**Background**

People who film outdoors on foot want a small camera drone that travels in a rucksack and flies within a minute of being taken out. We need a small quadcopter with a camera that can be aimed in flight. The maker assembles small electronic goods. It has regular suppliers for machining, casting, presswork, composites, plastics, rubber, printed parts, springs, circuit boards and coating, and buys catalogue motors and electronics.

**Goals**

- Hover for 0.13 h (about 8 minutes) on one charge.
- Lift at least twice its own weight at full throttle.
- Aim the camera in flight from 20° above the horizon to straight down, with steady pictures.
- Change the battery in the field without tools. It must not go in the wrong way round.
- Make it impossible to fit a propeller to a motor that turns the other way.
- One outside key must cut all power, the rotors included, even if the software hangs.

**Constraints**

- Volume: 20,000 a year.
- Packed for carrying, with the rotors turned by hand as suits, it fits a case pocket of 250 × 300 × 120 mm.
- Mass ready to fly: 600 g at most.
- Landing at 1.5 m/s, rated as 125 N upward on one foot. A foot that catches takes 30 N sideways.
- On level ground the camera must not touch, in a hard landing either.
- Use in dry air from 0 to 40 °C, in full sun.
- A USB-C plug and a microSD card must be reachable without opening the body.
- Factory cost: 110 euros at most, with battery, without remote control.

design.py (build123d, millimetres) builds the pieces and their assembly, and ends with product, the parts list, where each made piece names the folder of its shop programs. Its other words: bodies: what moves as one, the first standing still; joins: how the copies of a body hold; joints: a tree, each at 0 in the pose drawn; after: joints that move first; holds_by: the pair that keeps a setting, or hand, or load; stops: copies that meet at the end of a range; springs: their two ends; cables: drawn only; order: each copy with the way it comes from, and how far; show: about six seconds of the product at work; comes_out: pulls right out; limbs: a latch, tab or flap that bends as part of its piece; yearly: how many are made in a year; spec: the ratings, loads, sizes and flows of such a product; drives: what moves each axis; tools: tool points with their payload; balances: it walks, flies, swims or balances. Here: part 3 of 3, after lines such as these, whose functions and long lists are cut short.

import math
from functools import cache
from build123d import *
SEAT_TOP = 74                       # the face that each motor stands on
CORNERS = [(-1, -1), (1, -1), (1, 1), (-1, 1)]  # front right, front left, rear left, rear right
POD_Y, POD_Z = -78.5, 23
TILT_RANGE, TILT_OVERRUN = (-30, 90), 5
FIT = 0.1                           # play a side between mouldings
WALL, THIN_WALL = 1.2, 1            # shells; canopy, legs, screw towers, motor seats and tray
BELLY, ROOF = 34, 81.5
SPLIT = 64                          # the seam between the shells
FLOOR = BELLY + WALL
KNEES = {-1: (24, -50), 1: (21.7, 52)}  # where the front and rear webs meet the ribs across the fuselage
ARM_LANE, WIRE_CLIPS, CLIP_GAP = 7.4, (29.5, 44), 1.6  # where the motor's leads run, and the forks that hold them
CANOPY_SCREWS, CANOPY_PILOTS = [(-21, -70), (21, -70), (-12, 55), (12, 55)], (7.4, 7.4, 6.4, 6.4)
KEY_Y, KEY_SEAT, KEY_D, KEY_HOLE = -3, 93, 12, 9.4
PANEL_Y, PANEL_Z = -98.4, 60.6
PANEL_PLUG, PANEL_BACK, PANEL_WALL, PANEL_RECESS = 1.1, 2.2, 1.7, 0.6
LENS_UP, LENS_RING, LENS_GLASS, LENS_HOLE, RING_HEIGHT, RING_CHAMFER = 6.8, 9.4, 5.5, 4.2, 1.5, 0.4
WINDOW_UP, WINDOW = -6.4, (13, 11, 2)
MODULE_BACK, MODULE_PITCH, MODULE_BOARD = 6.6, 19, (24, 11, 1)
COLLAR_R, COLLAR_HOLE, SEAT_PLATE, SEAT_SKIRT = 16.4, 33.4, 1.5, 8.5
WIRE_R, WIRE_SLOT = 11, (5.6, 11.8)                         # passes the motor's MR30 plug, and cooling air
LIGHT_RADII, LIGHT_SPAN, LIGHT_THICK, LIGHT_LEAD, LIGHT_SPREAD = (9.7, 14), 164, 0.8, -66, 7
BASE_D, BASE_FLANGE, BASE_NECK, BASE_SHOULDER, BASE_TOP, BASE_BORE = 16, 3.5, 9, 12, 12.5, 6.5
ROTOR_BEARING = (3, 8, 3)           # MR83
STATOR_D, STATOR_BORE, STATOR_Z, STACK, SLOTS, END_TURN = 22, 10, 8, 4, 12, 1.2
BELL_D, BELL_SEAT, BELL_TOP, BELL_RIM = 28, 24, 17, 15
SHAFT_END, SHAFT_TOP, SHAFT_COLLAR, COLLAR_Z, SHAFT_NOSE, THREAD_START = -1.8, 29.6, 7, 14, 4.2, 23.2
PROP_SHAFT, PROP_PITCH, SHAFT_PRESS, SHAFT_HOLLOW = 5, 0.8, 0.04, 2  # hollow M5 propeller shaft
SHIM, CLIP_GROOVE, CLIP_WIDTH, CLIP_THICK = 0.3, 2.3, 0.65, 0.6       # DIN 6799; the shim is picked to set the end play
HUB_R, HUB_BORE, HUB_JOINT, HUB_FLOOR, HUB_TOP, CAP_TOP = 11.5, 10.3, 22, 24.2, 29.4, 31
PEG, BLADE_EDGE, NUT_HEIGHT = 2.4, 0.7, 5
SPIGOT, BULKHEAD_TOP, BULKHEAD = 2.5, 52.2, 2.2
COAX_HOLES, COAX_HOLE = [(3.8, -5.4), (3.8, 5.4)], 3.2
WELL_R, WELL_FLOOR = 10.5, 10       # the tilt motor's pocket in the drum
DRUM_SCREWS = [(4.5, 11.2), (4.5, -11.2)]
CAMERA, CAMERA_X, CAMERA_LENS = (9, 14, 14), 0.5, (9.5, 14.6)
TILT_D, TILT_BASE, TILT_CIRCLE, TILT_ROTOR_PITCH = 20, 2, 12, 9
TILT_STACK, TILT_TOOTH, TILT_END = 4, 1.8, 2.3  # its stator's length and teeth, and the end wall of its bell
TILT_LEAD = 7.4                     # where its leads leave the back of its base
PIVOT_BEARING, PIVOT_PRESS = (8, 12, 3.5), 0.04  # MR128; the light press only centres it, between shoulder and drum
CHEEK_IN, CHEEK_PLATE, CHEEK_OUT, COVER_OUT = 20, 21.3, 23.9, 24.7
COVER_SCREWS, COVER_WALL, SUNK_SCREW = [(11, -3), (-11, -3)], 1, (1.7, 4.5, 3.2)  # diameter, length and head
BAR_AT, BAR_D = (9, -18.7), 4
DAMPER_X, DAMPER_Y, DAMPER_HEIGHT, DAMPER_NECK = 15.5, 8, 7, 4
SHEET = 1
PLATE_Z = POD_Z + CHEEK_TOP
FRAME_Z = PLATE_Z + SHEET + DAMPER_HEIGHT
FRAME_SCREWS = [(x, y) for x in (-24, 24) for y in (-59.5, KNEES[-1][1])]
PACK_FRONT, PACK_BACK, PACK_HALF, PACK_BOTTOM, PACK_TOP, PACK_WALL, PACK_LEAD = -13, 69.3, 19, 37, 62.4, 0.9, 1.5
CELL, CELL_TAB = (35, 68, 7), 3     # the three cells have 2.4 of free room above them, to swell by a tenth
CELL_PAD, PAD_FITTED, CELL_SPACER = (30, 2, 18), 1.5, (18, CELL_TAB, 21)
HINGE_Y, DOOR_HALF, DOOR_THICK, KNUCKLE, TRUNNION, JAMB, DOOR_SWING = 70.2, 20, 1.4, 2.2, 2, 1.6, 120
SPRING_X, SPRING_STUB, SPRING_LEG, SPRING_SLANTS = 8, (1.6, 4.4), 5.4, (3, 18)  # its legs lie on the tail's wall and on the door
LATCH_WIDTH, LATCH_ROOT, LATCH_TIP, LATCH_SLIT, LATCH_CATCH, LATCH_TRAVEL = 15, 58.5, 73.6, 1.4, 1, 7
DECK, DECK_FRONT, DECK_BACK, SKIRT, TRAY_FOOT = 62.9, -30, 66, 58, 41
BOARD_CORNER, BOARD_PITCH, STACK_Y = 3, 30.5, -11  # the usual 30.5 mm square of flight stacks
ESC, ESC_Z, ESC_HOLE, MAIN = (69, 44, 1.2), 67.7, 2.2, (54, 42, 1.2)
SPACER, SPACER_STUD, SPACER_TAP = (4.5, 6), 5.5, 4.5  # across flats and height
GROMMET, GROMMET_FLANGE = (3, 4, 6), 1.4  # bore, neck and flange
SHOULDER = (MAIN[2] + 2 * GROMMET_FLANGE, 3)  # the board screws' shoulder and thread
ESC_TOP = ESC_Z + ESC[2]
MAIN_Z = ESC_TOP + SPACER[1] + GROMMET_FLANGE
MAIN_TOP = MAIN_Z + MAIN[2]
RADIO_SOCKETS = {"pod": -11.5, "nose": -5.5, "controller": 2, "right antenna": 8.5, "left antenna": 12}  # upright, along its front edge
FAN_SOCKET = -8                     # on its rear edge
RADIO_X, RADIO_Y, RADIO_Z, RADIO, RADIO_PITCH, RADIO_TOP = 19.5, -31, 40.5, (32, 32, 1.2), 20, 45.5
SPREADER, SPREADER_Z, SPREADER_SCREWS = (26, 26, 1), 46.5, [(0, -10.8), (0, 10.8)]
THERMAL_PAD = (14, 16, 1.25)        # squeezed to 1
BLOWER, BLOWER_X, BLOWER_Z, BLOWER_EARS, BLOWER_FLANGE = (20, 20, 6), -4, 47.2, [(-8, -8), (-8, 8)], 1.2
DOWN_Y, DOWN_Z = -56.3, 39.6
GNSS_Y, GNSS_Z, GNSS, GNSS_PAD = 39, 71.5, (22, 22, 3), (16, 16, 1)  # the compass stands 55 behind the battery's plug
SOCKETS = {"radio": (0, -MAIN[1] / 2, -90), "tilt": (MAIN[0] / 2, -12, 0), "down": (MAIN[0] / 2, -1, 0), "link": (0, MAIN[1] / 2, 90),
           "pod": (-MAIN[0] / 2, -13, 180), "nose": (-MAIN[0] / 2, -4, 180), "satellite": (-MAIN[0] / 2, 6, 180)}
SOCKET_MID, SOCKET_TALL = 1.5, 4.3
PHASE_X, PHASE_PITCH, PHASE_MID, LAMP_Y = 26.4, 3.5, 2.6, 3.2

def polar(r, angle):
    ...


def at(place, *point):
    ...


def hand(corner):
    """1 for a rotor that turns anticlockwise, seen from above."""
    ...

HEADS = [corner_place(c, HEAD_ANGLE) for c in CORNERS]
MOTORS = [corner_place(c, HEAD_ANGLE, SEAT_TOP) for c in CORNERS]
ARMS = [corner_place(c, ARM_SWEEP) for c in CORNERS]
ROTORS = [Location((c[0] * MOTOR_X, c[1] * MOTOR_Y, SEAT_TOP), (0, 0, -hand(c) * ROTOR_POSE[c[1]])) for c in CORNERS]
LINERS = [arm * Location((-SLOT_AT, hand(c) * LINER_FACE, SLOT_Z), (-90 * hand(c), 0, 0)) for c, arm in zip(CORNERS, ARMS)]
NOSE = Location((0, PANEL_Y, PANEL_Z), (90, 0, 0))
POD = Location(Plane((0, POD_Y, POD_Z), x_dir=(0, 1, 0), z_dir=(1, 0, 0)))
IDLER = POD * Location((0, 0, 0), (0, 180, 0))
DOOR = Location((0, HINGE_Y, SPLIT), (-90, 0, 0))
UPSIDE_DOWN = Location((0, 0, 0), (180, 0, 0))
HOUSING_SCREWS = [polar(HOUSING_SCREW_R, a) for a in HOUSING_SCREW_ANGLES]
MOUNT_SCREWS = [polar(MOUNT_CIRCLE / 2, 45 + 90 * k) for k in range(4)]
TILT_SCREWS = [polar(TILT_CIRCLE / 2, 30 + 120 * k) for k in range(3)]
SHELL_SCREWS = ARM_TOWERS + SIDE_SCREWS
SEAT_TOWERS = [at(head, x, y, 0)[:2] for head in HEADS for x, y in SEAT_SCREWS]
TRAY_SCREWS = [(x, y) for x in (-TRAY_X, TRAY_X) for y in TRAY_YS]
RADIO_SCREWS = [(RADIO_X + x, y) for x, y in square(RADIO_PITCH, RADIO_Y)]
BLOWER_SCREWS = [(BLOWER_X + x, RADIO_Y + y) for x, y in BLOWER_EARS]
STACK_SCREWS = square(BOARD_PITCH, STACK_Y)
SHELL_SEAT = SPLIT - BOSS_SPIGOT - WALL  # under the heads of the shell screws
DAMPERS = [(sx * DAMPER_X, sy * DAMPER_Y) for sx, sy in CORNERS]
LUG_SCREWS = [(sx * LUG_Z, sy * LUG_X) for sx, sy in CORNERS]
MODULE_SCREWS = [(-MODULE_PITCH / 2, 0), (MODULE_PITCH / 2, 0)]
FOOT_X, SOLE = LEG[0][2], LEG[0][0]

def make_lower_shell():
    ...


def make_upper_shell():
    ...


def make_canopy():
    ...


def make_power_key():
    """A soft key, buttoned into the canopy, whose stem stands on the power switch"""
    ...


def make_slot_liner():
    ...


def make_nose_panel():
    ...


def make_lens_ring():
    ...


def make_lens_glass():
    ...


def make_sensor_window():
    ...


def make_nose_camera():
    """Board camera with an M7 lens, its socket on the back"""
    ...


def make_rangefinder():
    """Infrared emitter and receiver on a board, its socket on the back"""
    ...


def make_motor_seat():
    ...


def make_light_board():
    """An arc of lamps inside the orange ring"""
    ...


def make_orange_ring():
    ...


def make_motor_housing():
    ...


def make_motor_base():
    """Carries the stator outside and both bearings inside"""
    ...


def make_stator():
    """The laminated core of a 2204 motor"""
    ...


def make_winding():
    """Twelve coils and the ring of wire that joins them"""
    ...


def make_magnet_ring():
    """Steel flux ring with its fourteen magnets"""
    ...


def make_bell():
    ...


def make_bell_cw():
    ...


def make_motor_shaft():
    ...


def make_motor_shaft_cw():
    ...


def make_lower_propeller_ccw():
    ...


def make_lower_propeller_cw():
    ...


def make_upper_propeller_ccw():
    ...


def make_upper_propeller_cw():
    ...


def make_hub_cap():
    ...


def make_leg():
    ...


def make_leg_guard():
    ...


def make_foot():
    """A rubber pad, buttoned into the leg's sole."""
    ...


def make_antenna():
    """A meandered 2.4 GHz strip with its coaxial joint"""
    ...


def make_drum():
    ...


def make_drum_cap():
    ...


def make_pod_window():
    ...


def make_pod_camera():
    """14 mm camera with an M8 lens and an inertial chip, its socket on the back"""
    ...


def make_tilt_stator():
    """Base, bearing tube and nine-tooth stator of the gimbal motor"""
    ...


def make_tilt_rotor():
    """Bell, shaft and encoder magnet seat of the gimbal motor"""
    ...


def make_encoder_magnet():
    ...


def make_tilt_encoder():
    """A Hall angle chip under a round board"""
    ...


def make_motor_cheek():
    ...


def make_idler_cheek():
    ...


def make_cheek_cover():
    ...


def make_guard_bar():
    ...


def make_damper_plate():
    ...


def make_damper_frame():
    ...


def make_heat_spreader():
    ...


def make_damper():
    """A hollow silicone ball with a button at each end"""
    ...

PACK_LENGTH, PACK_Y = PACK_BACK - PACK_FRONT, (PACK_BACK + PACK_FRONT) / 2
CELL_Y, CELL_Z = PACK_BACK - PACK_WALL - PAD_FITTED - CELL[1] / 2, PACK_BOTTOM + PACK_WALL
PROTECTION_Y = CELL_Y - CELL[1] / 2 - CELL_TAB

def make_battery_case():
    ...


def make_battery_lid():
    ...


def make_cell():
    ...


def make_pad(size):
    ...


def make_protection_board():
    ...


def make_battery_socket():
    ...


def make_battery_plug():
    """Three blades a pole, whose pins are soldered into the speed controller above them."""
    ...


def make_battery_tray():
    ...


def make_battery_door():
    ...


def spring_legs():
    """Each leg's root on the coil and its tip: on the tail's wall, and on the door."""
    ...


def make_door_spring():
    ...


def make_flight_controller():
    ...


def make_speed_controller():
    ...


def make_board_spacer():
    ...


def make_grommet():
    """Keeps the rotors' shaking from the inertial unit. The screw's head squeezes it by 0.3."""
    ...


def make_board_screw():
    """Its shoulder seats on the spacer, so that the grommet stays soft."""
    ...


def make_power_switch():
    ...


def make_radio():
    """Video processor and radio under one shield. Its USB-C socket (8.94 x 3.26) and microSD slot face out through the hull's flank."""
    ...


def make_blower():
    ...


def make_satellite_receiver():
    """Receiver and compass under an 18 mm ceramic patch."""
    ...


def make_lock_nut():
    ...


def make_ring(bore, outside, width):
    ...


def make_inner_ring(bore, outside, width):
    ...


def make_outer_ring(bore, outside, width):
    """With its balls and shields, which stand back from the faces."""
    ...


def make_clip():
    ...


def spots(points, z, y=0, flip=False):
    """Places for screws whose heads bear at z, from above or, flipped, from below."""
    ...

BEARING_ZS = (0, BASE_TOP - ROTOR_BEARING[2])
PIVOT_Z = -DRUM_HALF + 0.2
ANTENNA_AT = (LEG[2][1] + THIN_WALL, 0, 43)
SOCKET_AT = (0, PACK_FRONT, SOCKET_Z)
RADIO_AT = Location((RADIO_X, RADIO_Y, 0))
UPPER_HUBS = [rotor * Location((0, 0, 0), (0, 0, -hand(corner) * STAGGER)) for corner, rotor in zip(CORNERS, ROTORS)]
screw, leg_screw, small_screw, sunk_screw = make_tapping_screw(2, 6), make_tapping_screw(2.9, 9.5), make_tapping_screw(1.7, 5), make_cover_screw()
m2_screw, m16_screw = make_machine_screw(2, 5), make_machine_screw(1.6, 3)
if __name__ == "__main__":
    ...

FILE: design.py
    liner, seat, light, ring, housing = make_slot_liner(), make_motor_seat(), make_light_board(), make_orange_ring(), make_motor_housing()
    base, stator, winding, magnets, shaft = make_motor_base(), make_stator(), make_winding(), make_magnet_ring(), make_motor_shaft()
    bell, bell_cw, shaft_cw, spacer, grommet, board_screw = make_bell(), make_bell_cw(), make_motor_shaft_cw(), make_board_spacer(), make_grommet(), make_board_screw()

    inner, outer, shim, clip = make_inner_ring(*ROTOR_BEARING), make_outer_ring(*ROTOR_BEARING), make_ring(3.05, 4.5, SHIM), make_clip()
    lower_ccw, lower_cw, upper_ccw, upper_cw = make_lower_propeller_ccw(), make_lower_propeller_cw(), make_upper_propeller_ccw(), make_upper_propeller_cw()
    nut, cap, leg, guard, foot, antenna = make_lock_nut(), make_hub_cap(), make_leg(), make_leg_guard(), make_foot(), make_antenna()
    finder, cover, damper, cell = make_rangefinder(), make_cheek_cover(), make_damper(), make_cell()
    assembly = Compound(children=[
        Location() * make_lower_shell(),  # Lower shell-1
        Location() * make_upper_shell(),  # Upper shell-1
        *[p * screw for p in spots(SHELL_SCREWS, SHELL_SEAT, flip=True)],  # Shell screw
        Location() * make_canopy(),  # Canopy-1
        *[p * screw for p in spots(CANOPY_SCREWS, ROOF - WALL, flip=True)],  # Canopy screw
        Location((0, KEY_Y, KEY_SEAT)) * make_power_key(),  # Power key-1
        *[p * liner for p in LINERS],  # Slot liner
        NOSE * make_nose_panel(),  # Nose panel-1
        NOSE * Location((0, LENS_UP, -PANEL_RECESS)) * make_lens_ring(),  # Lens ring-1
        NOSE * Location((0, LENS_UP, -PANEL_RECESS)) * make_lens_glass(),  # Lens glass-1
        NOSE * Location((0, WINDOW_UP, -PANEL_RECESS)) * make_sensor_window(),  # Sensor window-1
        NOSE * Location((0, LENS_UP, -MODULE_BACK)) * make_nose_camera(),  # Nose camera-1
        NOSE * Location((0, WINDOW_UP, -MODULE_BACK)) * finder,  # Rangefinder-1
        Location((0, DOWN_Y, DOWN_Z)) * UPSIDE_DOWN * finder,  # Rangefinder-2
        *[NOSE * p * small_screw for up in (LENS_UP, WINDOW_UP) for p in spots(MODULE_SCREWS, -MODULE_BACK - MODULE_BOARD[2], up, True)],  # Sensor screw
        *[p * small_screw for p in spots(MODULE_SCREWS, DOWN_Z + MODULE_BOARD[2], DOWN_Y)],  # Sensor screw
        *[m * seat for m in MOTORS],  # Motor seat
        *[p * screw for p in spots(SEAT_TOWERS, SPLIT - WALL, flip=True)],  # Seat screw
        *[m * light for m in MOTORS],  # Light board
        *[m * ring for m in MOTORS],  # Orange ring
        *[m * housing for m in MOTORS],  # Motor housing
        *[m * p * small_screw for m in MOTORS for p in spots(HOUSING_SCREWS, -SEAT_PLATE, flip=True)],  # Housing screw
        *[m * base for m in MOTORS],  # Motor base
        *[m * p * m2_screw for m in MOTORS for p in spots(MOUNT_SCREWS, -SEAT_PLATE, flip=True)],  # Motor screw
        *[m * Location((0, 0, STATOR_Z)) * stator for m in MOTORS],  # Stator
        *[m * Location((0, 0, STATOR_Z)) * winding for m in MOTORS],  # Winding
        *[m * Location((0, 0, z)) * outer for m in MOTORS for z in BEARING_ZS],  # Motor bearing outer ring
        *[r * Location((0, 0, z)) * inner for r in ROTORS for z in BEARING_ZS],  # Motor bearing inner ring
        *[r * magnets for r in ROTORS],  # Magnet ring
        *[r * bell for r in ROTORS[0::2]],  # Bell
        *[r * bell_cw for r in ROTORS[1::2]],  # Bell CW
        *[r * shaft for r in ROTORS[0::2]],  # Motor shaft
        *[r * shaft_cw for r in ROTORS[1::2]],  # Motor shaft CW
        *[r * Location((0, 0, -SHIM)) * shim for r in ROTORS],  # Shim
        *[r * Location((0, 0, -SHIM - CLIP_THICK)) * clip for r in ROTORS],  # Shaft clip
        *[r * lower_ccw for r in ROTORS[0::2]],  # Lower propeller CCW
        *[r * lower_cw for r in ROTORS[1::2]],  # Lower propeller CW
        *[h * upper_ccw for h in UPPER_HUBS[0::2]],  # Upper propeller CCW
        *[h * upper_cw for h in UPPER_HUBS[1::2]],  # Upper propeller CW
        *[r * Location((0, 0, HUB_FLOOR)) * nut for r in ROTORS],  # Propeller nut
        *[h * cap for h in UPPER_HUBS],  # Hub cap
        *[h * leg for h in HEADS],  # Leg
        *[h * guard for h in HEADS],  # Leg guard
        *[h * Location((FOOT_X, 0, 0)) * foot for h in HEADS],  # Foot
        *[h * Location(ANTENNA_AT) * antenna for h in HEADS[:2]],  # Antenna
        *[h * Location((FOOT_X, 0, BULKHEAD_TOP - BULKHEAD)) * UPSIDE_DOWN * leg_screw for h in HEADS],  # Leg screw
        POD * make_drum(),  # Drum-1
        POD * make_drum_cap(),  # Drum cap-1
        *[POD * p * small_screw for p in spots(DRUM_SCREWS, -1, flip=True)],  # Drum screw
        POD * make_pod_window(),  # Pod window-1
        POD * make_pod_camera(),  # Pod camera-1
        POD * make_tilt_stator(),  # Tilt stator-1
        POD * make_tilt_rotor(),  # Tilt rotor-1
        *[POD * p * m16_screw for p in spots([(0, -TILT_ROTOR_PITCH / 2), (0, TILT_ROTOR_PITCH / 2)], WELL_FLOOR - WALL, flip=True)],  # Tilt rotor screw
        *[POD * p * m16_screw for p in spots(TILT_SCREWS, CHEEK_PLATE)],  # Tilt stator screw
        POD * Location((0, 0, CHEEK_IN - 0.9)) * make_encoder_magnet(),  # Encoder magnet-1
        POD * Location((0, 0, CHEEK_PLATE)) * make_tilt_encoder(),  # Tilt encoder-1
        POD * Location((0, 0, PIVOT_Z)) * make_outer_ring(*PIVOT_BEARING),  # Pivot bearing outer ring-1
        POD * Location((0, 0, PIVOT_Z)) * make_inner_ring(*PIVOT_BEARING),  # Pivot bearing inner ring-1
        POD * make_motor_cheek(),  # Motor cheek-1
        IDLER * make_idler_cheek(),  # Idler cheek-1
        *[side * cover for side in (POD, IDLER)],  # Cheek cover
        *[side * p * sunk_screw for side in (POD, IDLER) for p in spots(COVER_SCREWS, COVER_OUT - FIT)],  # Cover screw
        POD * Location((*BAR_AT, 0)) * make_guard_bar(),  # Guard bar-1
        *[POD * Location((*BAR_AT, side * CHEEK_PLATE), (180 * (side < 0), 0, 0)) * m2_screw for side in (1, -1)],  # Bar screw
        Location((0, POD_Y, PLATE_Z)) * make_damper_plate(),  # Damper plate-1
        *[p * screw for p in spots(LUG_SCREWS, PLATE_Z + SHEET, POD_Y)],  # Yoke screw
        *[p * damper for p in spots(DAMPERS, FRAME_Z - DAMPER_HEIGHT / 2, POD_Y)],  # Damper
        Location((0, POD_Y, FRAME_Z)) * make_damper_frame(),  # Damper frame-1
        *[p * screw for p in spots(FRAME_SCREWS, FRAME_Z + SHEET)],  # Frame screw
        RADIO_AT * Location((0, 0, RADIO_Z)) * make_radio(),  # Video radio-1
        *[p * screw for p in spots(RADIO_SCREWS, RADIO_Z + RADIO[2])],  # Radio screw
        RADIO_AT * Location((0, 0, RADIO_TOP)) * make_pad(THERMAL_PAD),  # Thermal pad-1
        RADIO_AT * Location((0, 0, SPREADER_Z)) * make_heat_spreader(),  # Heat spreader-1
        *[RADIO_AT * p * m2_screw for p in spots(SPREADER_SCREWS, SPREADER_Z + SPREADER[2])],  # Spreader screw
        Location((BLOWER_X, RADIO_Y, BLOWER_Z)) * make_blower(),  # Blower-1
        *[p * small_screw for p in spots(BLOWER_SCREWS, BLOWER_Z + BLOWER_FLANGE)],  # Blower screw
        Location() * make_battery_tray(),  # Battery tray-1
        *[p * screw for p in spots(TRAY_SCREWS, TRAY_FOOT + WALL)],  # Tray screw
        Location((0, STACK_Y, ESC_Z)) * make_speed_controller(),  # Speed controller-1
        Location(SOCKET_AT) * make_battery_plug(),  # Battery plug-1
        *[p * spacer for p in spots(STACK_SCREWS, ESC_TOP)],  # Board spacer
        Location((0, STACK_Y, MAIN_Z)) * make_flight_controller(),  # Flight controller-1
        Location((0, KEY_Y, MAIN_TOP)) * make_power_switch(),  # Power switch-1
        *[p * grommet for p in spots(STACK_SCREWS, MAIN_Z)],  # Grommet
        *[p * board_screw for p in spots(STACK_SCREWS, MAIN_TOP + GROMMET_FLANGE)],  # Board screw
        Location((0, GNSS_Y, GNSS_Z)) * make_pad(GNSS_PAD),  # Receiver pad-1
        Location((0, GNSS_Y, GNSS_Z + GNSS_PAD[2])) * make_satellite_receiver(),  # Satellite receiver-1
        DOOR * make_battery_door(),  # Battery door-1
        DOOR * make_door_spring(),  # Door spring-1
        Location() * make_battery_case(),  # Battery case-1
        Location() * make_battery_lid(),  # Battery lid-1
        *[Location((0, CELL_Y, CELL_Z + k * CELL[2])) * cell for k in range(3)],  # Cell
        Location((0, CELL_Y + (CELL[1] + CELL_PAD[1]) / 2, CELL_Z + 1.5)) * make_pad(CELL_PAD),  # Cell pad-1
        Location((0, PROTECTION_Y + CELL_TAB / 2, CELL_Z)) * make_pad(CELL_SPACER),  # Cell spacer-1
        Location((0, PROTECTION_Y, CELL_Z)) * make_protection_board(),  # Protection board-1
        Location(SOCKET_AT) * make_battery_socket(),  # Battery socket-1
    ])


# ================================================================ product
UP, DOWN, LEFT, RIGHT, FORE, AFT = [0, 0, 1], [0, 0, -1], [-1, 0, 0], [1, 0, 0], [0, -1, 0], [0, 1, 0]
FOUR = (1, 2, 3, 4)
ROTOR_NAMES = ("front right rotor", "front left rotor", "rear left rotor", "rear right rotor")
GREY, BLACK = "#6e6f71 plastic", "#131314 plastic"


def copies(name, first, last=None):
    return [f"{name}-{n}" for n in range(first, (last or first) + 1)]


def share(name, k, each):
    """The copies of a piece that belong to corner k."""
    return copies(name, each * (k - 1) + 1, each * k)


def propeller(tier, k):
    return f"{tier} propeller {'CCW' if k % 2 else 'CW'}-{(k + 1) // 2}"


def bell_of(k):
    return f"{'Bell' if k % 2 else 'Bell CW'}-{(k + 1) // 2}"


def shaft_of(k):
    return f"{'Motor shaft' if k % 2 else 'Motor shaft CW'}-{(k + 1) // 2}"


def way(place, *direction):
    return [round(a - b, 4) for a, b in zip(at(place, *direction), at(place, 0, 0, 0))]


def put(names, source=None, travel=20):
    step = {"put": [names] if isinstance(names, str) else names}
    return {**step, "from": source, "travel": travel} if source else step


def made(name, material, finish, **more):
    return {name: {"folder": name.lower().replace(" ", "_"), "material": material, "finish": finish, **more}}


def bought(name, sold_as, finish, material, grams, **more):
    return {name: {"bought": sold_as, "finish": finish, "material": material, "grams": grams, **more}}


def tapped(d, pitch, holes):
    return [{"male": False, "d": d, "pitch": pitch, "from": list(a), "to": list(b)} for a, b in holes]


def motor_steps(k):
    rings = [[f"Motor bearing {ring} ring-{n}" for ring in ("outer", "inner")] for n in (2 * k - 1, 2 * k)]
    outward = way(HEADS[k - 1], 1, 0, 0)
    return [
        {"group": f"bell {k}", "steps": [put(bell_of(k)), put(shaft_of(k), DOWN), put(rings[1], DOWN), put(f"Magnet ring-{k}", DOWN)]},
        {"group": f"motor {k}", "steps": [put(f"Motor base-{k}"), put(rings[0], DOWN, 8), put([f"Stator-{k}", f"Winding-{k}"], UP, 10),
                                          put(f"@bell {k}", UP), put(f"Shim-{k}", DOWN, 5), put(f"Shaft clip-{k}", way(ROTORS[k - 1], -1, 0, 0), 15)]},
        {"group": f"drive {k}", "steps": [put(f"Motor seat-{k}"), put(f"Light board-{k}", UP, 5), put(f"Orange ring-{k}", UP, 5), put(f"Motor housing-{k}", UP, 8),
                                          put(share("Housing screw", k, 2), DOWN), put(f"@motor {k}", UP), put(share("Motor screw", k, 4), DOWN)]},
        {"group": f"leg {k}", "steps": [put(f"Leg-{k}"), *[put(f"Antenna-{k}", outward)] * (k <= 2), put(f"Leg guard-{k}", outward)]},
        put(f"@drive {k}", UP), put(share("Seat screw", k, 3), DOWN), put(f"@leg {k}", DOWN, 10), put(f"Leg screw-{k}", DOWN, 62), put(f"Foot-{k}", DOWN, 8)]


def corner_joins(k):
    return [[f"Stator-{k}", f"Motor base-{k}", "glue"], [f"Magnet ring-{k}", bell_of(k), "glue"], [shaft_of(k), bell_of(k), "press"],
            *([ring, f"Motor base-{k}", "glue"] for ring in share("Motor bearing outer ring", k, 2)),
            # a line-to-line fit, pressed with a tube behind each inner ring; collar, shim and clip carry the thrust
            *([ring, shaft_of(k), "press"] for ring in share("Motor bearing inner ring", k, 2)),
            [f"Shaft clip-{k}", shaft_of(k), "snap"], [f"Hub cap-{k}", propeller("Upper", k), "snap"],
            [f"Light board-{k}", f"Motor seat-{k}", "glue"], [f"Leg guard-{k}", f"Leg-{k}", "weld"], [f"Foot-{k}", f"Leg-{k}", "snap"]]


# The machine screws carry a nylon locking patch
SCREWS = {"TAPPING 2x6": ("Shell", "Canopy", "Yoke", "Frame", "Radio", "Tray", "Seat"), "TAPPING 2.9x9.5": ("Leg",),
          "TAPPING 1.7x5": ("Sensor", "Housing", "Drum", "Blower"), "ISO7045 M2x5": ("Motor", "Bar", "Spreader"), "ISO7045 M1.6x3": ("Tilt rotor", "Tilt stator")}
STATOR, TILT_MOTOR = "2204 brushless motor stator, 12 slots, class H wire (180 C), 2400 rpm/V, 11.1 V 7 A, 12 A peak, with MR30 plug", "20 mm brushless gimbal motor with two ball bearings, 5 V 0.45 A, 0.9 A peak"
TURN_RATE = 21500 * 6  # degrees a second at the rated torque

PIECES = {
    **made("Lower shell", "PC-ABS", GREY), **made("Upper shell", "PC-ABS", GREY), **made("Canopy", "ASA", "#dcdcdc plastic"),
    **made("Power key", "silicone", "#c8c8c8 plastic"), **made("Slot liner", "ABS", BLACK), **made("Nose panel", "PC", "#050506 plastic"),
    **made("Lens ring", "aluminium 6061-T6", "#62b0e4 anodised"), **made("Sensor window", "PC", "#4b4b4d plastic"),
    **made("Motor seat", "PA6-GF30", BLACK), **made("Orange ring", "PC", "#f08a0c plastic"), **made("Motor housing", "PC", BLACK),
    **made("Light board", "FR4", "white plastic"), **made("Motor base", "aluminium 6061-T6", "aluminium", threads=tapped(2, 0.4, [((x, y, 0), (x, y, BASE_FLANGE)) for x, y in MOUNT_SCREWS])),
    **made("Bell", "aluminium 6061-T6", "black anodised"), **made("Bell CW", "aluminium 6061-T6", "black anodised"),
    **{name: piece for shaft_name in ("Motor shaft", "Motor shaft CW") for name, piece in made(shaft_name, "stainless steel 420", "stainless steel",
       threads=[{"male": True, "d": PROP_SHAFT, "pitch": PROP_PITCH, "from": [0, 0, SHAFT_TOP], "to": [0, 0, THREAD_START]}]).items()},
    **{name: piece for tier in ("Lower", "Upper") for turning in ("CCW", "CW") for name, piece in made(f"{tier} propeller {turning}", "PA6-GF30", BLACK).items()},
    **made("Hub cap", "PA6", BLACK), **made("Leg", "PC-ABS", "#232325 plastic"), **made("Leg guard", "PC-ABS", "#606163 plastic"), **made("Foot", "rubber EPDM", "black rubber"),
    **made("Drum", "ABS", "#b4b5b7 paint"), **made("Drum cap", "ABS", "#b4b5b7 paint"), **made("Pod window", "PC", "#0b090a plastic"),
    **made("Motor cheek", "PA6-GF30", BLACK), **made("Idler cheek", "PA6-GF30", BLACK), **made("Cheek cover", "ASA", "#8c8d8f plastic"),
    **made("Damper plate", "aluminium 5052-H32", "aluminium"), **made("Damper frame", "aluminium 5052-H32", "aluminium"), **made("Heat spreader", "aluminium 6063-T6", "aluminium"),
    **made("Battery tray", "PC-ABS V0", "#2c2c2e plastic"), **made("Battery door", "PC-ABS", GREY),
    **made("Door spring", "stainless spring steel 301", "stainless steel", flexible=True),
    **made("Battery case", "PC-ABS V0", "#39393c plastic"), **made("Battery lid", "PC-ABS V0", "#39393c plastic"),
    **made("Flight controller", "FR4", "green plastic"), **made("Speed controller", "FR4", "green plastic"),
    **bought("Stator", STATOR, "steel", "electrical steel M270-35A", 4.7), **bought("Winding", STATOR, "copper", "copper", 3.3),
    **bought("Magnet ring", "2204 brushless motor rotor ring with 14 neodymium magnets N48SH (150 C)", "blackened steel", "steel", 6.2),
    **bought("Motor bearing outer ring", "ball bearing MR83ZZ 3x8x3", "steel", "bearing steel 100Cr6", 0.5),
    **bought("Motor bearing inner ring", "ball bearing MR83ZZ 3x8x3", "steel", "bearing steel 100Cr6", 0.2),
    **bought("Pivot bearing outer ring", "ball bearing MR128ZZ 8x12x3.5", "steel", "bearing steel 100Cr6", 0.65),
    **bought("Pivot bearing inner ring", "ball bearing MR128ZZ 8x12x3.5", "steel", "bearing steel 100Cr6", 0.35),
    **bought("Propeller nut", "aluminium lock nut with nylon insert, M5, 8 across flats", "aluminium", "aluminium 7075-T6", 0.5,
             threads=tapped(PROP_SHAFT, PROP_PITCH, [((0, 0, 0), (0, 0, NUT_HEIGHT))])),
    **bought("Shim", "shim washer 3x4.5x0.3", "brass", "brass C260", 0.02),
    "Shaft clip": {"bought": "DIN6799 2.3"}, "Encoder magnet": {"bought": "MAGNET 4x1"},  # the magnet is magnetised across its diameter
    **{f"{use} screw": {"bought": size, "finish": "blackened steel"} for size, uses in SCREWS.items() for use in uses},
    **bought("Cover screw", "countersunk thread-forming screw 1.7 x 4.5", "blackened steel", "steel", 0.08,
             threads=[{"male": True, "d": SUNK_SCREW[0], "pitch": -0.6, "from": [0, 0, -0.75], "to": [0, 0, -SUNK_SCREW[1]]}]),
    **bought("Tilt stator", TILT_MOTOR, "steel", "aluminium 6061-T6", 6.5, threads=tapped(1.6, 0.35, [((x, y, CHEEK_IN), (x, y, CHEEK_IN - TILT_BASE)) for x, y in TILT_SCREWS])),
    **bought("Tilt rotor", TILT_MOTOR, "blackened steel", "steel", 5,
             threads=tapped(1.6, 0.35, [((0, y, WELL_FLOOR), (0, y, WELL_FLOOR + TILT_END)) for y in (-TILT_ROTOR_PITCH / 2, TILT_ROTOR_PITCH / 2)])),
    **bought("Tilt encoder", "MT6701 magnetic angle encoder board 3.3 V", "green plastic", "FR4", 0.2),
    **bought("Guard bar", "round threaded spacer M2, 4 x 40", "black anodised", "aluminium 6061-T6", 1.3,
             threads=tapped(2, 0.4, [((0, 0, side * CHEEK_IN), (0, 0, side * (CHEEK_IN - 6))) for side in (-1, 1)])),
    **bought("Damper", "silicone gimbal damper ball 7 mm", "#2f6fb5 plastic", "silicone", 0.25),
    **bought("Pod camera", "14 mm HD camera module with M8 lens and inertial sensor, 3.3 V 0.5 W", BLACK, "PC", 4),
    **bought("Nose camera", "piloting camera module with M7 lens, 3.3 V 0.3 W", "#16324a plastic", "FR4", 1.6),
    **bought("Rangefinder", "infrared time-of-flight sensor module 3.3 V", "#1d1d1f plastic", "FR4", 1),
    **bought("Lens glass", "coated cover glass 5.5 x 1", "#0d2b44 plastic", "glass", 0.1),
    **bought("Video radio", "digital video and control radio module with microSD slot and USB-C, 20 mm mount, 5 V 3 W", "tin", "FR4", 8,
             threads=tapped(2, 0.4, [((x, y, SPREADER_Z - RADIO_Z), (x, y, 0)) for x, y in SPREADER_SCREWS])),
    **bought("Blower", "centrifugal blower fan 20 x 20 x 6, 5 V 0.3 W", BLACK, "PA6-GF30", 2.5),
    **bought("Board spacer", "hexagon spacer 4.5 x 6, M2 inside, with a 2 mm thread-forming stud", "aluminium", "aluminium 7075-T6", 0.3,
             threads=[{"male": True, "d": 2, "pitch": -0.8, "from": [0, 0, 0], "to": [0, 0, -SPACER_STUD]},
                      *tapped(2, 0.4, [((0, 0, SPACER[1]), (0, 0, SPACER[1] - SPACER_TAP))])]),
    **bought("Grommet", "silicone flight controller grommet, 3 mm bore, for a 4 mm hole", "#2f6fb5 plastic", "silicone", 0.07),
    **bought("Board screw", "shoulder screw M2 x 3, shoulder 3 x 4", "blackened steel", "steel", 0.4,
             threads=[{"male": True, "d": 2, "pitch": 0.4, "from": [0, 0, -SHOULDER[0]], "to": [0, 0, -sum(SHOULDER)]}]),
    **bought("Thermal pad", "self-adhesive silicone thermal pad 14 x 16 x 1.25", "#8fa9c9 plastic", "silicone", 0.5),
    **bought("Antenna", "2.4 GHz self-adhesive strip antenna", "#b9852f plastic", "FR4", 0.4),
    **bought("Satellite receiver", "GNSS receiver and compass module with 18 mm patch, 5 V 0.2 W", "#c9a77c plastic", "FR4", 7),
    **bought("Receiver pad", "double-sided foam tape 16 x 16 x 1", "dark grey plastic", "foam", 0.1),
    **bought("Power switch", "tactile switch 6 x 6 x 8.5, 12 V 50 mA", BLACK, "PA6", 0.4),
    **bought("Cell", "lithium polymer pouch cell 703568, 3.7 V 1500 mAh 45C", "aluminium", "aluminium 3003-H14", 34),
    **bought("Cell pad", "self-adhesive foam pad 30 x 18 x 2", "dark grey plastic", "foam", 0.05),
    **bought("Cell spacer", "self-adhesive foam pad 18 x 21 x 3", "dark grey plastic", "foam", 0.05),
    **bought("Protection board", "3S protection and balancing module 60 A, with thermistor and 60 A fuse", "green plastic", "FR4", 2.5),
    **bought("Battery socket", "six-way blade socket 60 A, with flared slots", BLACK, "PA6-GF30", 1.5),
    **bought("Battery plug", "six-way blade plug 60 A, right-angled, for a circuit board", "#c9a227 plastic", "PA6-GF30", 2.5),
}

ORDER = [
    put("Lower shell-1"), *(step for k in FOUR for step in motor_steps(k)),
    put("Rangefinder-2", UP, 35), put(copies("Sensor screw", 5, 6), UP, 35), put("Video radio-1", UP, 35), put(copies("Radio screw", 1, 4), UP, 35),
    {"group": "cap", "steps": [put("Drum cap-1"), put(["Pivot bearing outer ring-1", "Pivot bearing inner ring-1"], LEFT, 8)]},
    {"group": "pod", "steps": [
        put("Drum-1"), {"put": ["Pod window-1"], "path": [[0, 3, 0], [-35, 0, 0]]}, put(["Tilt stator-1", "Tilt rotor-1"], RIGHT, 12),
        put(copies("Tilt rotor screw", 1, 2), LEFT, 40), put("Pod camera-1", LEFT, 35), put("@cap", LEFT, 25), put(copies("Drum screw", 1, 2), LEFT, 30),
        put("Encoder magnet-1", RIGHT, 5), put("Motor cheek-1", RIGHT, 8), put(copies("Tilt stator screw", 1, 3), RIGHT, 10), put("Tilt encoder-1", RIGHT, 8),
        put("Guard bar-1", DOWN, 10), put("Bar screw-1", RIGHT, 10), put("Idler cheek-1", LEFT, 10), put("Bar screw-2", LEFT, 10),
        put("Cheek cover-1", RIGHT, 10), put(copies("Cover screw", 1, 2), RIGHT, 10), put("Cheek cover-2", LEFT, 10), put(copies("Cover screw", 3, 4), LEFT, 10)]},
    {"group": "mount", "steps": [put("Damper plate-1"), put(copies("Damper", 1, 4), UP, 10), put("Damper frame-1", UP, 10)]},
    put("@mount", UP, 30), put(copies("Frame screw", 1, 4), UP, 25), put("@pod", DOWN, 15), put(copies("Yoke screw", 1, 4), UP, 30),
    {"group": "nose", "steps": [put("Nose panel-1"), put("Lens ring-1", FORE, 5), put("Lens glass-1", FORE, 5), put("Sensor window-1", FORE, 5),
                                put(["Nose camera-1", "Rangefinder-1"], AFT, 10), put(copies("Sensor screw", 1, 4), AFT, 10)]},
    put("@nose", UP, 25),  # the radio's plugs go in from above, before its heat spreader
    put("Thermal pad-1", UP, 30), put("Heat spreader-1", UP, 30), put(copies("Spreader screw", 1, 2), UP, 30), put("Blower-1", UP, 30), put(copies("Blower screw", 1, 2), UP, 30),
    {"group": "tray", "steps": [put("Battery tray-1"), put("Receiver pad-1", UP, 5), put("Satellite receiver-1", UP, 5)]},
    put("@tray", UP, 30), put(copies("Tray screw", 1, 4), UP, 35),
    {"group": "power", "steps": [put("Speed controller-1"), put("Battery plug-1", DOWN, 5)]},
    put("@power", UP, 20), put(copies("Board spacer", 1, 4), UP, 12),
    {"group": "controller", "steps": [put("Flight controller-1"), put("Power switch-1", UP, 5), put(copies("Grommet", 1, 4), UP, 6)]},
    put("@controller", UP, 10), put(copies("Board screw", 1, 4), UP, 12),
    {"group": "battery", "steps": [put("Battery case-1"), *(put(f"Cell-{n}", UP, 25) for n in (1, 2, 3)), put("Cell spacer-1", UP, 25),
                                   put("Protection board-1", UP, 25), put("Battery socket-1", UP, 10), put("Cell pad-1", UP, 25), put("Battery lid-1", UP, 5)]},
    {"group": "door", "steps": [put("Battery door-1"), {"put": ["Door spring-1"], "path": [[SPRING_STUB[1], 0, 0], [0, -8, 0]]}]},
    put("@battery", AFT, 90), put("@door", UP, 35),
    put(copies("Slot liner", 1, 4), UP, 12),
    {"group": "canopy", "steps": [put("Canopy-1"), put("Power key-1", UP, 12)]},
    {"group": "top", "steps": [put("Upper shell-1"), put("@canopy", UP, 15), put(copies("Canopy screw", 1, 4), DOWN, 25)]},
    put("@top", UP, 45), put(copies("Shell screw", 1, len(SHELL_SCREWS)), DOWN, 35),
    put([propeller("Lower", k) for k in FOUR], UP), put([propeller("Upper", k) for k in FOUR], UP), put(copies("Propeller nut", 1, 4), UP, 12), put(copies("Hub cap", 1, 4), UP, 10),
]


# ---------------------------------------------------------------- cables
BEND = 3.3                                                # radius of a bend, in diameters
PHASE_WIRE, COAX, THIN_WIRE = 1.3, 1.1, 0.7               # 20 AWG in thin-wall ETFE, coaxial lead, 28 AWG
WIRE_PITCH, PHASE_ZS, LAMP_Z, CHEEK_LANE = 1.4, (61.6, 60.2, 58.8), 57.4, 22.9
COAX_LANE, COAX_Z, LAMP_LANE, RISER = 4.7, 63, 40, (14, -43)  # the riser is where leads climb to the flight controller, behind the cross ribs
RADIO_PORT, MODULE_PORT = RADIO_Z + RADIO[2] + SOCKET_TALL, PANEL_Y + MODULE_BACK + 3.5
ESC_PORT, MAIN_PORT = ESC_TOP + SOCKET_MID, MAIN_TOP + SOCKET_MID
PAIR, TRIPLE = ("red plastic", "black plastic"), ("red plastic", "black plastic", "white plastic")


def lead(d, finish, *corners, on_pod=0):
    """A cable in straight runs from corner to corner, bent round each. So many of its first stations turn with the pod."""
    points = [Vector(*p) for p in corners]
    ways = [(b - a).normalized() for a, b in zip(points, points[1:])]
    stations = [(points[0], ways[0])]
    for corner, before, after in zip(points[1:], ways, ways[1:]):
        reach = max(BEND * d * math.tan(math.radians(before.get_angle(after)) / 2), d)
        stations += [(corner - before * reach, before), (corner + after * reach, after)]
    stations.append((points[-1], ways[-1]))
    return {"d": d, "finish": finish,
            "through": [["pod" if k < on_pod else "frame", [round(v, 2) for v in p], [round(v, 3) for v in w]] for k, (p, w) in enumerate(stations)]}


def ribbon(finishes, pitch, *corners, on_pod=0):
    """Thin leads side by side."""
    shifts = [Vector(*pitch) * (k - (len(finishes) - 1) / 2) for k in range(len(finishes))]
    return [lead(THIN_WIRE, finish, *(Vector(*p) + shift for p in corners), on_pod=on_pod) for finish, shift in zip(finishes, shifts)]


def plug(name, distance, from_y, pin=0):
    """The last three corners of a lead: along the flight controller's side at a distance, and into its socket."""
    x, y, _ = SOCKETS[name]
    lane = x + math.copysign(distance, x)
    return [(lane, from_y, MAIN_PORT), (lane, STACK_Y + y + pin, MAIN_PORT), (x, STACK_Y + y + pin, MAIN_PORT)]


def riser(x, z):
    """Between the front cross ribs, and up behind them."""
    return [(x, KNEES[-1][1] - 6, z), (x, RISER[1], z), (x, RISER[1], MAIN_PORT)]


def arm_leads(corner, motor, arm):
    """Three phases and the lamps' pair, one above the other beside the arm's web, to their sockets on the speed controller."""
    (sx, sy), side, leads = corner, -hand(corner), []
    for k, z in enumerate(PHASE_ZS):
        y, pin = (k - 1) * WIRE_PITCH, sx * (PHASE_X + (k - 1) * PHASE_PITCH)
        socket = [(pin, STACK_Y + sy * (ESC[1] / 2 + ahead), ESC_TOP + PHASE_MID) for ahead in (12.5 if sy < 0 else 20, 0)]
        leads.append(lead(PHASE_WIRE, "black plastic", at(motor, -9.4, y, STATOR_Z - END_TURN), at(motor, -WIRE_R - 0.7, y, z - SEAT_TOP),
                          *(at(arm, -d, side * ARM_LANE, z) for d in (21, 53)), *socket))
    for way_round, finish in zip((1, -1), PAIR):
        (x, y), shift = polar(sum(LIGHT_RADII) / 2, LIGHT_LEAD + way_round * LIGHT_SPREAD), 0.4 * way_round
        lane, pin = sx * (LAMP_LANE + shift), STACK_Y + sy * (LAMP_Y - shift)
        leads.append(lead(THIN_WIRE, finish, at(motor, x, y, 0), at(motor, x, y, -7), at(motor, -7, shift, -7), at(motor, -9, shift, LAMP_Z - SEAT_TOP),
                          *(at(arm, -d, side * (ARM_LANE + shift), LAMP_Z) for d in (21, 59)), (lane, sy * 43, ESC_PORT), (lane, pin, ESC_PORT), (sx * ESC[0] / 2, pin, ESC_PORT)))
    return leads


def to_radio(name, z):
    """Down into an upright socket on the radio's front edge."""
    return [(RADIO_X + RADIO_SOCKETS[name], RADIO_Y - RADIO[1] / 2 + SOCKET_MID, level) for level in (z, RADIO_PORT)]


def antenna_lead(corner, head, arm):
    side = -hand(corner)
    through, over = COAX_HOLES[side > 0], to_radio("right antenna" if corner[0] < 0 else "left antenna", 56)
    return lead(COAX, "grey plastic", at(head, 1.5, 0, ANTENNA_AT[2] - 1), at(head, *through, 47), at(head, *through, COAX_Z + 1.5), at(head, -11, side * 3.6, COAX_Z + 1.5),
                *(at(arm, -d, side * COAX_LANE, COAX_Z) for d in (17, 56)), *[(-28, RISER[1], 56)] * (corner[0] < 0), *over)


def from_camera(offset, top):
    """A loose loop behind the camera that takes up the tilt, then along the axis through the hollow pivot, and up under the cheek's cover."""
    back, loop = CAMERA_X + CAMERA[0] / 2 + 1.5, [(13 + offset, -2.5), (13 + offset, -11), (offset, -11)]
    return [*(at(POD, x, 0, z) for x, z in [(back, -2.5), *loop]), (-CHEEK_LANE, POD_Y + offset, POD_Z), (-CHEEK_LANE, POD_Y + offset, top)]

# Rails: 11.1 V from the battery through its 60 A fuse and protection board and the blade plug, straight into the speed controller, whose main switch feeds all else;
#   5 V 2 A from the step-down converter on the flight controller, behind a 2 A fuse on the speed controller; 3.3 V 0.5 A from its regulator;
#   the radio makes 3.3 V for both cameras, and feeds its blower with 5 V 60 mA.
# Rotors: each has its own controller, three gate drivers and six transistors of 35 A or more, for 12 A at the peak, and three 20 AWG leads with an MR30 plug.
#   A shunt measures the battery's current, and the flight controller ramps the throttles to keep it under 50 A; cells (67 A), protection and plug bear 60.
#   The drives report their temperature over the throttle leads; from 90 C on, the flight controller lowers all four limits alike, never below what a landing takes.
# Ring lamps: 11.1 V 12 mA each, fused at 0.25 A and switched on the speed controller, by a plugged pair along each arm.
# Tilt motor: three 1.8 A bridges on the flight controller, 5 V 0.9 A at the peak; its encoder (3.3 V) shares the seven-way socket.
# Pod camera: a coaxial lead to the radio, and leads from its inertial chip to the flight controller, all through the idler pivot.
# Nose camera: to the radio. Both rangefinders, the satellite receiver and the radio: each to a socket of the flight controller. No lead goes to the upper shell.
# Antennas: coaxial leads from the radio into both front legs. A twelve-way link carries the supply, four throttles, the lamps' signal, the current and the key.
# Power key and stop: it works the main switch by a push-button controller. Held for two seconds it cuts every rail, the drives too, whatever the processor does;
#   switched off, the aircraft draws 10 microamperes. A disarm command takes the throttle from all four channels. No brakes.
CABLES = [
    *(cable for corner, motor, arm in zip(CORNERS, MOTORS, ARMS) for cable in arm_leads(corner, motor, arm)),
    *(antenna_lead(corner, head, arm) for corner, head, arm in zip(CORNERS[:2], HEADS, ARMS)),
    *ribbon(TRIPLE, (1, 0, 0), (0, STACK_Y + ESC[1] / 2, ESC_PORT), *((0, STACK_Y + ESC[1] / 2 + 6, z) for z in (ESC_PORT, MAIN_PORT)), (0, STACK_Y + MAIN[1] / 2, MAIN_PORT)),
    *ribbon(TRIPLE, (1, 0, 0), *to_radio("controller", 59)[::-1], (0, RISER[1], 66), (0, RISER[1], MAIN_PORT), (0, STACK_Y - MAIN[1] / 2, MAIN_PORT)),
    *ribbon(PAIR, (0.5, 0.5, 0), *((BLOWER_X + 6, RADIO_Y + y, BLOWER_Z + 3) for y in (BLOWER[1] / 2, RADIO[1] / 2 - SOCKET_MID)),
            *((RADIO_X + FAN_SOCKET, RADIO_Y + RADIO[1] / 2 - SOCKET_MID, z) for z in (BLOWER_Z + 3, RADIO_PORT))),
    lead(COAX, "black plastic", *from_camera(-0.8, 57), *to_radio("pod", 57), on_pod=5),
    *ribbon(PAIR, (0, 0.7, 0), *from_camera(0.5, 64), *riser(-RISER[0], 66), *plug("pod", 3.5, -38), on_pod=5),
    *ribbon(TRIPLE, (0.75, 0, 0), (0, MODULE_PORT, PANEL_Z + LENS_UP), (0, -78, PANEL_Z + LENS_UP), *to_radio("nose", 62)),
    *ribbon(PAIR, (0.6, 0.6, 0), (0, MODULE_PORT, PANEL_Z + WINDOW_UP), (0, -82, PANEL_Z + WINDOW_UP), *riser(3 - RISER[0], 64), *plug("nose", 5.8, -40)),
    *ribbon(PAIR, (0.6, -0.6, 0), (0, DOWN_Y, DOWN_Z + 3.5), (0, DOWN_Y, 64), *riser(RISER[0] - 4, 64)[1:], *plug("down", 6.5, -41)),
    *ribbon(("yellow plastic",) * 3, (0, 0.7, 0), at(POD, -0.75, TILT_LEAD, CHEEK_IN), at(POD, -0.75, TILT_LEAD + 2.2, CHEEK_LANE), (CHEEK_LANE, POD_Y - 0.75, 68),
            *riser(RISER[0] + 3, 68), *plug("tilt", 3, -37, -2)),
    *ribbon(PAIR, (0.7, 0, 0), at(POD, 1.2, 3.6, CHEEK_PLATE + 1.15), at(POD, 1.2, 7, CHEEK_LANE), (CHEEK_LANE, POD_Y + 1.2, 66),
            *riser(RISER[0], 66), *plug("tilt", 4.6, -39, 1.5)),
    *ribbon(TRIPLE, (0.6, 0.6, 0), *((-7, GNSS_Y - GNSS[1] / 2 - ahead, GNSS_Z + 2.5) for ahead in (0, 6)), *plug("satellite", 4.5, 12)),
]

product = {
    "name": "Quadcopter camera drone",
    "yearly": 20000,
    "balances": True,
    "pieces": PIECES,
    "bodies": {
        "frame": ["Lower shell-1"],
        **{name: [f"{piece}-{k}" for piece in ("Magnet ring", "Shim", "Shaft clip", "Propeller nut", "Hub cap")]
           + [bell_of(k), shaft_of(k), propeller("Lower", k), propeller("Upper", k)] + share("Motor bearing inner ring", k, 2) for k, name in zip(FOUR, ROTOR_NAMES)},
        "pod": ["Drum-1", "Drum cap-1", "Pod window-1", "Pod camera-1", "Tilt rotor-1", "Encoder magnet-1", "Pivot bearing outer ring-1"]
        + copies("Drum screw", 1, 2) + copies("Tilt rotor screw", 1, 2),
        "door": ["Battery door-1"],
        "battery": ["Battery case-1", "Battery lid-1", "Protection board-1", "Battery socket-1", "Cell pad-1", "Cell spacer-1"] + copies("Cell", 1, 3)},
    "joins": [*(join for k in FOUR for join in corner_joins(k)), *([f"Antenna-{k}", f"Leg-{k}", "glue"] for k in (1, 2)),
              *([name, "Nose panel-1", "glue"] for name in ("Lens ring-1", "Lens glass-1", "Sensor window-1")),
              ["Pod window-1", "Drum-1", "glue"], ["Encoder magnet-1", "Tilt rotor-1", "glue"], ["Tilt encoder-1", "Motor cheek-1", "glue"],
              ["Pivot bearing outer ring-1", "Drum cap-1", "glue"], ["Pivot bearing inner ring-1", "Idler cheek-1", "press"], ["Pod camera-1", "Drum-1", "press"],
              *([damper, plate, "snap"] for damper in copies("Damper", 1, 4) for plate in ("Damper plate-1", "Damper frame-1")),
              ["Power key-1", "Canopy-1", "snap"], ["Power switch-1", "Flight controller-1", "solder"], ["Thermal pad-1", "Video radio-1", "glue"],
              ["Battery plug-1", "Speed controller-1", "solder"], *([grommet, "Flight controller-1", "snap"] for grommet in copies("Grommet", 1, 4)),
              ["Receiver pad-1", "Battery tray-1", "glue"], ["Satellite receiver-1", "Receiver pad-1", "glue"],
              ["Battery lid-1", "Battery case-1", "weld"], ["Cell-1", "Battery case-1", "glue"], ["Cell-2", "Cell-1", "glue"], ["Cell-3", "Cell-2", "glue"],
              ["Cell pad-1", "Cell-2", "glue"], ["Cell spacer-1", "Protection board-1", "glue"],
              *(["Protection board-1", part, "solder"] for part in copies("Cell", 1, 3) + ["Battery socket-1"])],
    "joints": [*({"name": name, "type": "hinge", "on": "frame", "moves": name, "at": at(rotor, 0, 0, BASE_TOP / 2), "axis": [0, 0, hand(corner)]}
                 for name, rotor, corner in zip(ROTOR_NAMES, ROTORS, CORNERS)),
               {"name": "pod tilt", "type": "hinge", "on": "frame", "moves": "pod", "at": [0, POD_Y, POD_Z], "axis": RIGHT, "range": list(TILT_RANGE)},
               {"name": "door", "type": "hinge", "on": "frame", "moves": "door", "at": [0, HINGE_Y, SPLIT], "axis": RIGHT, "range": [0, DOOR_SWING],
                "after": {"latch": LATCH_TRAVEL}, "holds_by": ["Battery door-1", "Lower shell-1"]},
               {"name": "battery", "type": "slide", "on": "frame", "moves": "battery", "at": [0, PACK_Y, PACK_BOTTOM], "axis": AFT, "range": [0, 90],
                "after": {"latch": LATCH_TRAVEL, "door": DOOR_SWING}, "comes_out": True}],
    "limbs": [{"name": "latch", "of": "Lower shell-1", "at": [0, LATCH_ROOT + 1, BELLY + WALL / 2], "axis": LEFT, "range": [0, LATCH_TRAVEL],
               "box": [[-(LATCH_WIDTH + LATCH_SLIT) / 2, LATCH_ROOT + 1, BELLY - 1], [(LATCH_WIDTH + LATCH_SLIT) / 2, LATCH_TIP + 1, FLOOR + 2]]}],
    "springs": [{"copy": "Door spring-1", "from": ["frame", at(DOOR, *spring_legs()[0][1])], "to": ["door", at(DOOR, *spring_legs()[1][1])]}],
    "stops": [{"joint": "door", "at": 0, "between": ["Battery door-1", "Lower shell-1"]}, {"joint": "door", "at": DOOR_SWING, "between": ["Battery door-1", "Upper shell-1"]},
              {"joint": "battery", "at": 0, "between": ["Battery socket-1", "Battery plug-1"]}],
    # 2400 rpm/V is 0.004 N m an ampere. With these blades it hovers at 12,000 rpm, 0.014 N m and 4 A a motor;
    # full throttle is 19,000 rpm, 0.035 N m and 9.5 A, and lifts 2.4 times the weight
    "drives": [*({"joint": name, "by": [f"Stator-{k}", f"Magnet ring-{k}"], "rated": 0.026, "peak": 0.045, "speed": TURN_RATE} for k, name in zip(FOUR, ROTOR_NAMES)),
               {"joint": "pod tilt", "by": ["Tilt stator-1", "Tilt rotor-1"], "rated": 0.01, "peak": 0.02, "speed": 300}],
    "tools": [{"on": "Pod camera-1", "at": at(POD, -CAMERA_LENS[1], 0, 0), "payload_kg": 0}],  # the camera itself is the only payload
    "cables": CABLES,
    "order": ORDER,
    "show": [{"light": True, "seconds": 0.5}]
    + [{"move": {**dict.fromkeys(ROTOR_NAMES, turns * 360), "pod tilt": tilt}, "seconds": seconds, "steady": True}
       for turns, tilt, seconds in ((1, 0, 1), (3, TILT_RANGE[0], 1), (8, TILT_RANGE[1], 2), (13, 0, 2))],
    "spec": {"grams": 480, "volts": 11.1, "watts": 100, "run_hours": 0.13,
             "loads": [{"on": "Leg-1", "newtons": 30, "way": way(HEADS[0], -1, 0, 0), "at": at(HEADS[0], FOOT_X, 0, SOLE)},  # a foot catches
                       {"on": "Leg-2", "newtons": 125, "way": UP, "at": at(HEADS[1], FOOT_X, 0, SOLE)},  # a landing at 1.5 m/s
                       {"on": bell_of(3), "newtons": 4, "way": UP, "at": at(ROTORS[2], 0, 0, BELL_TOP)}]},
}
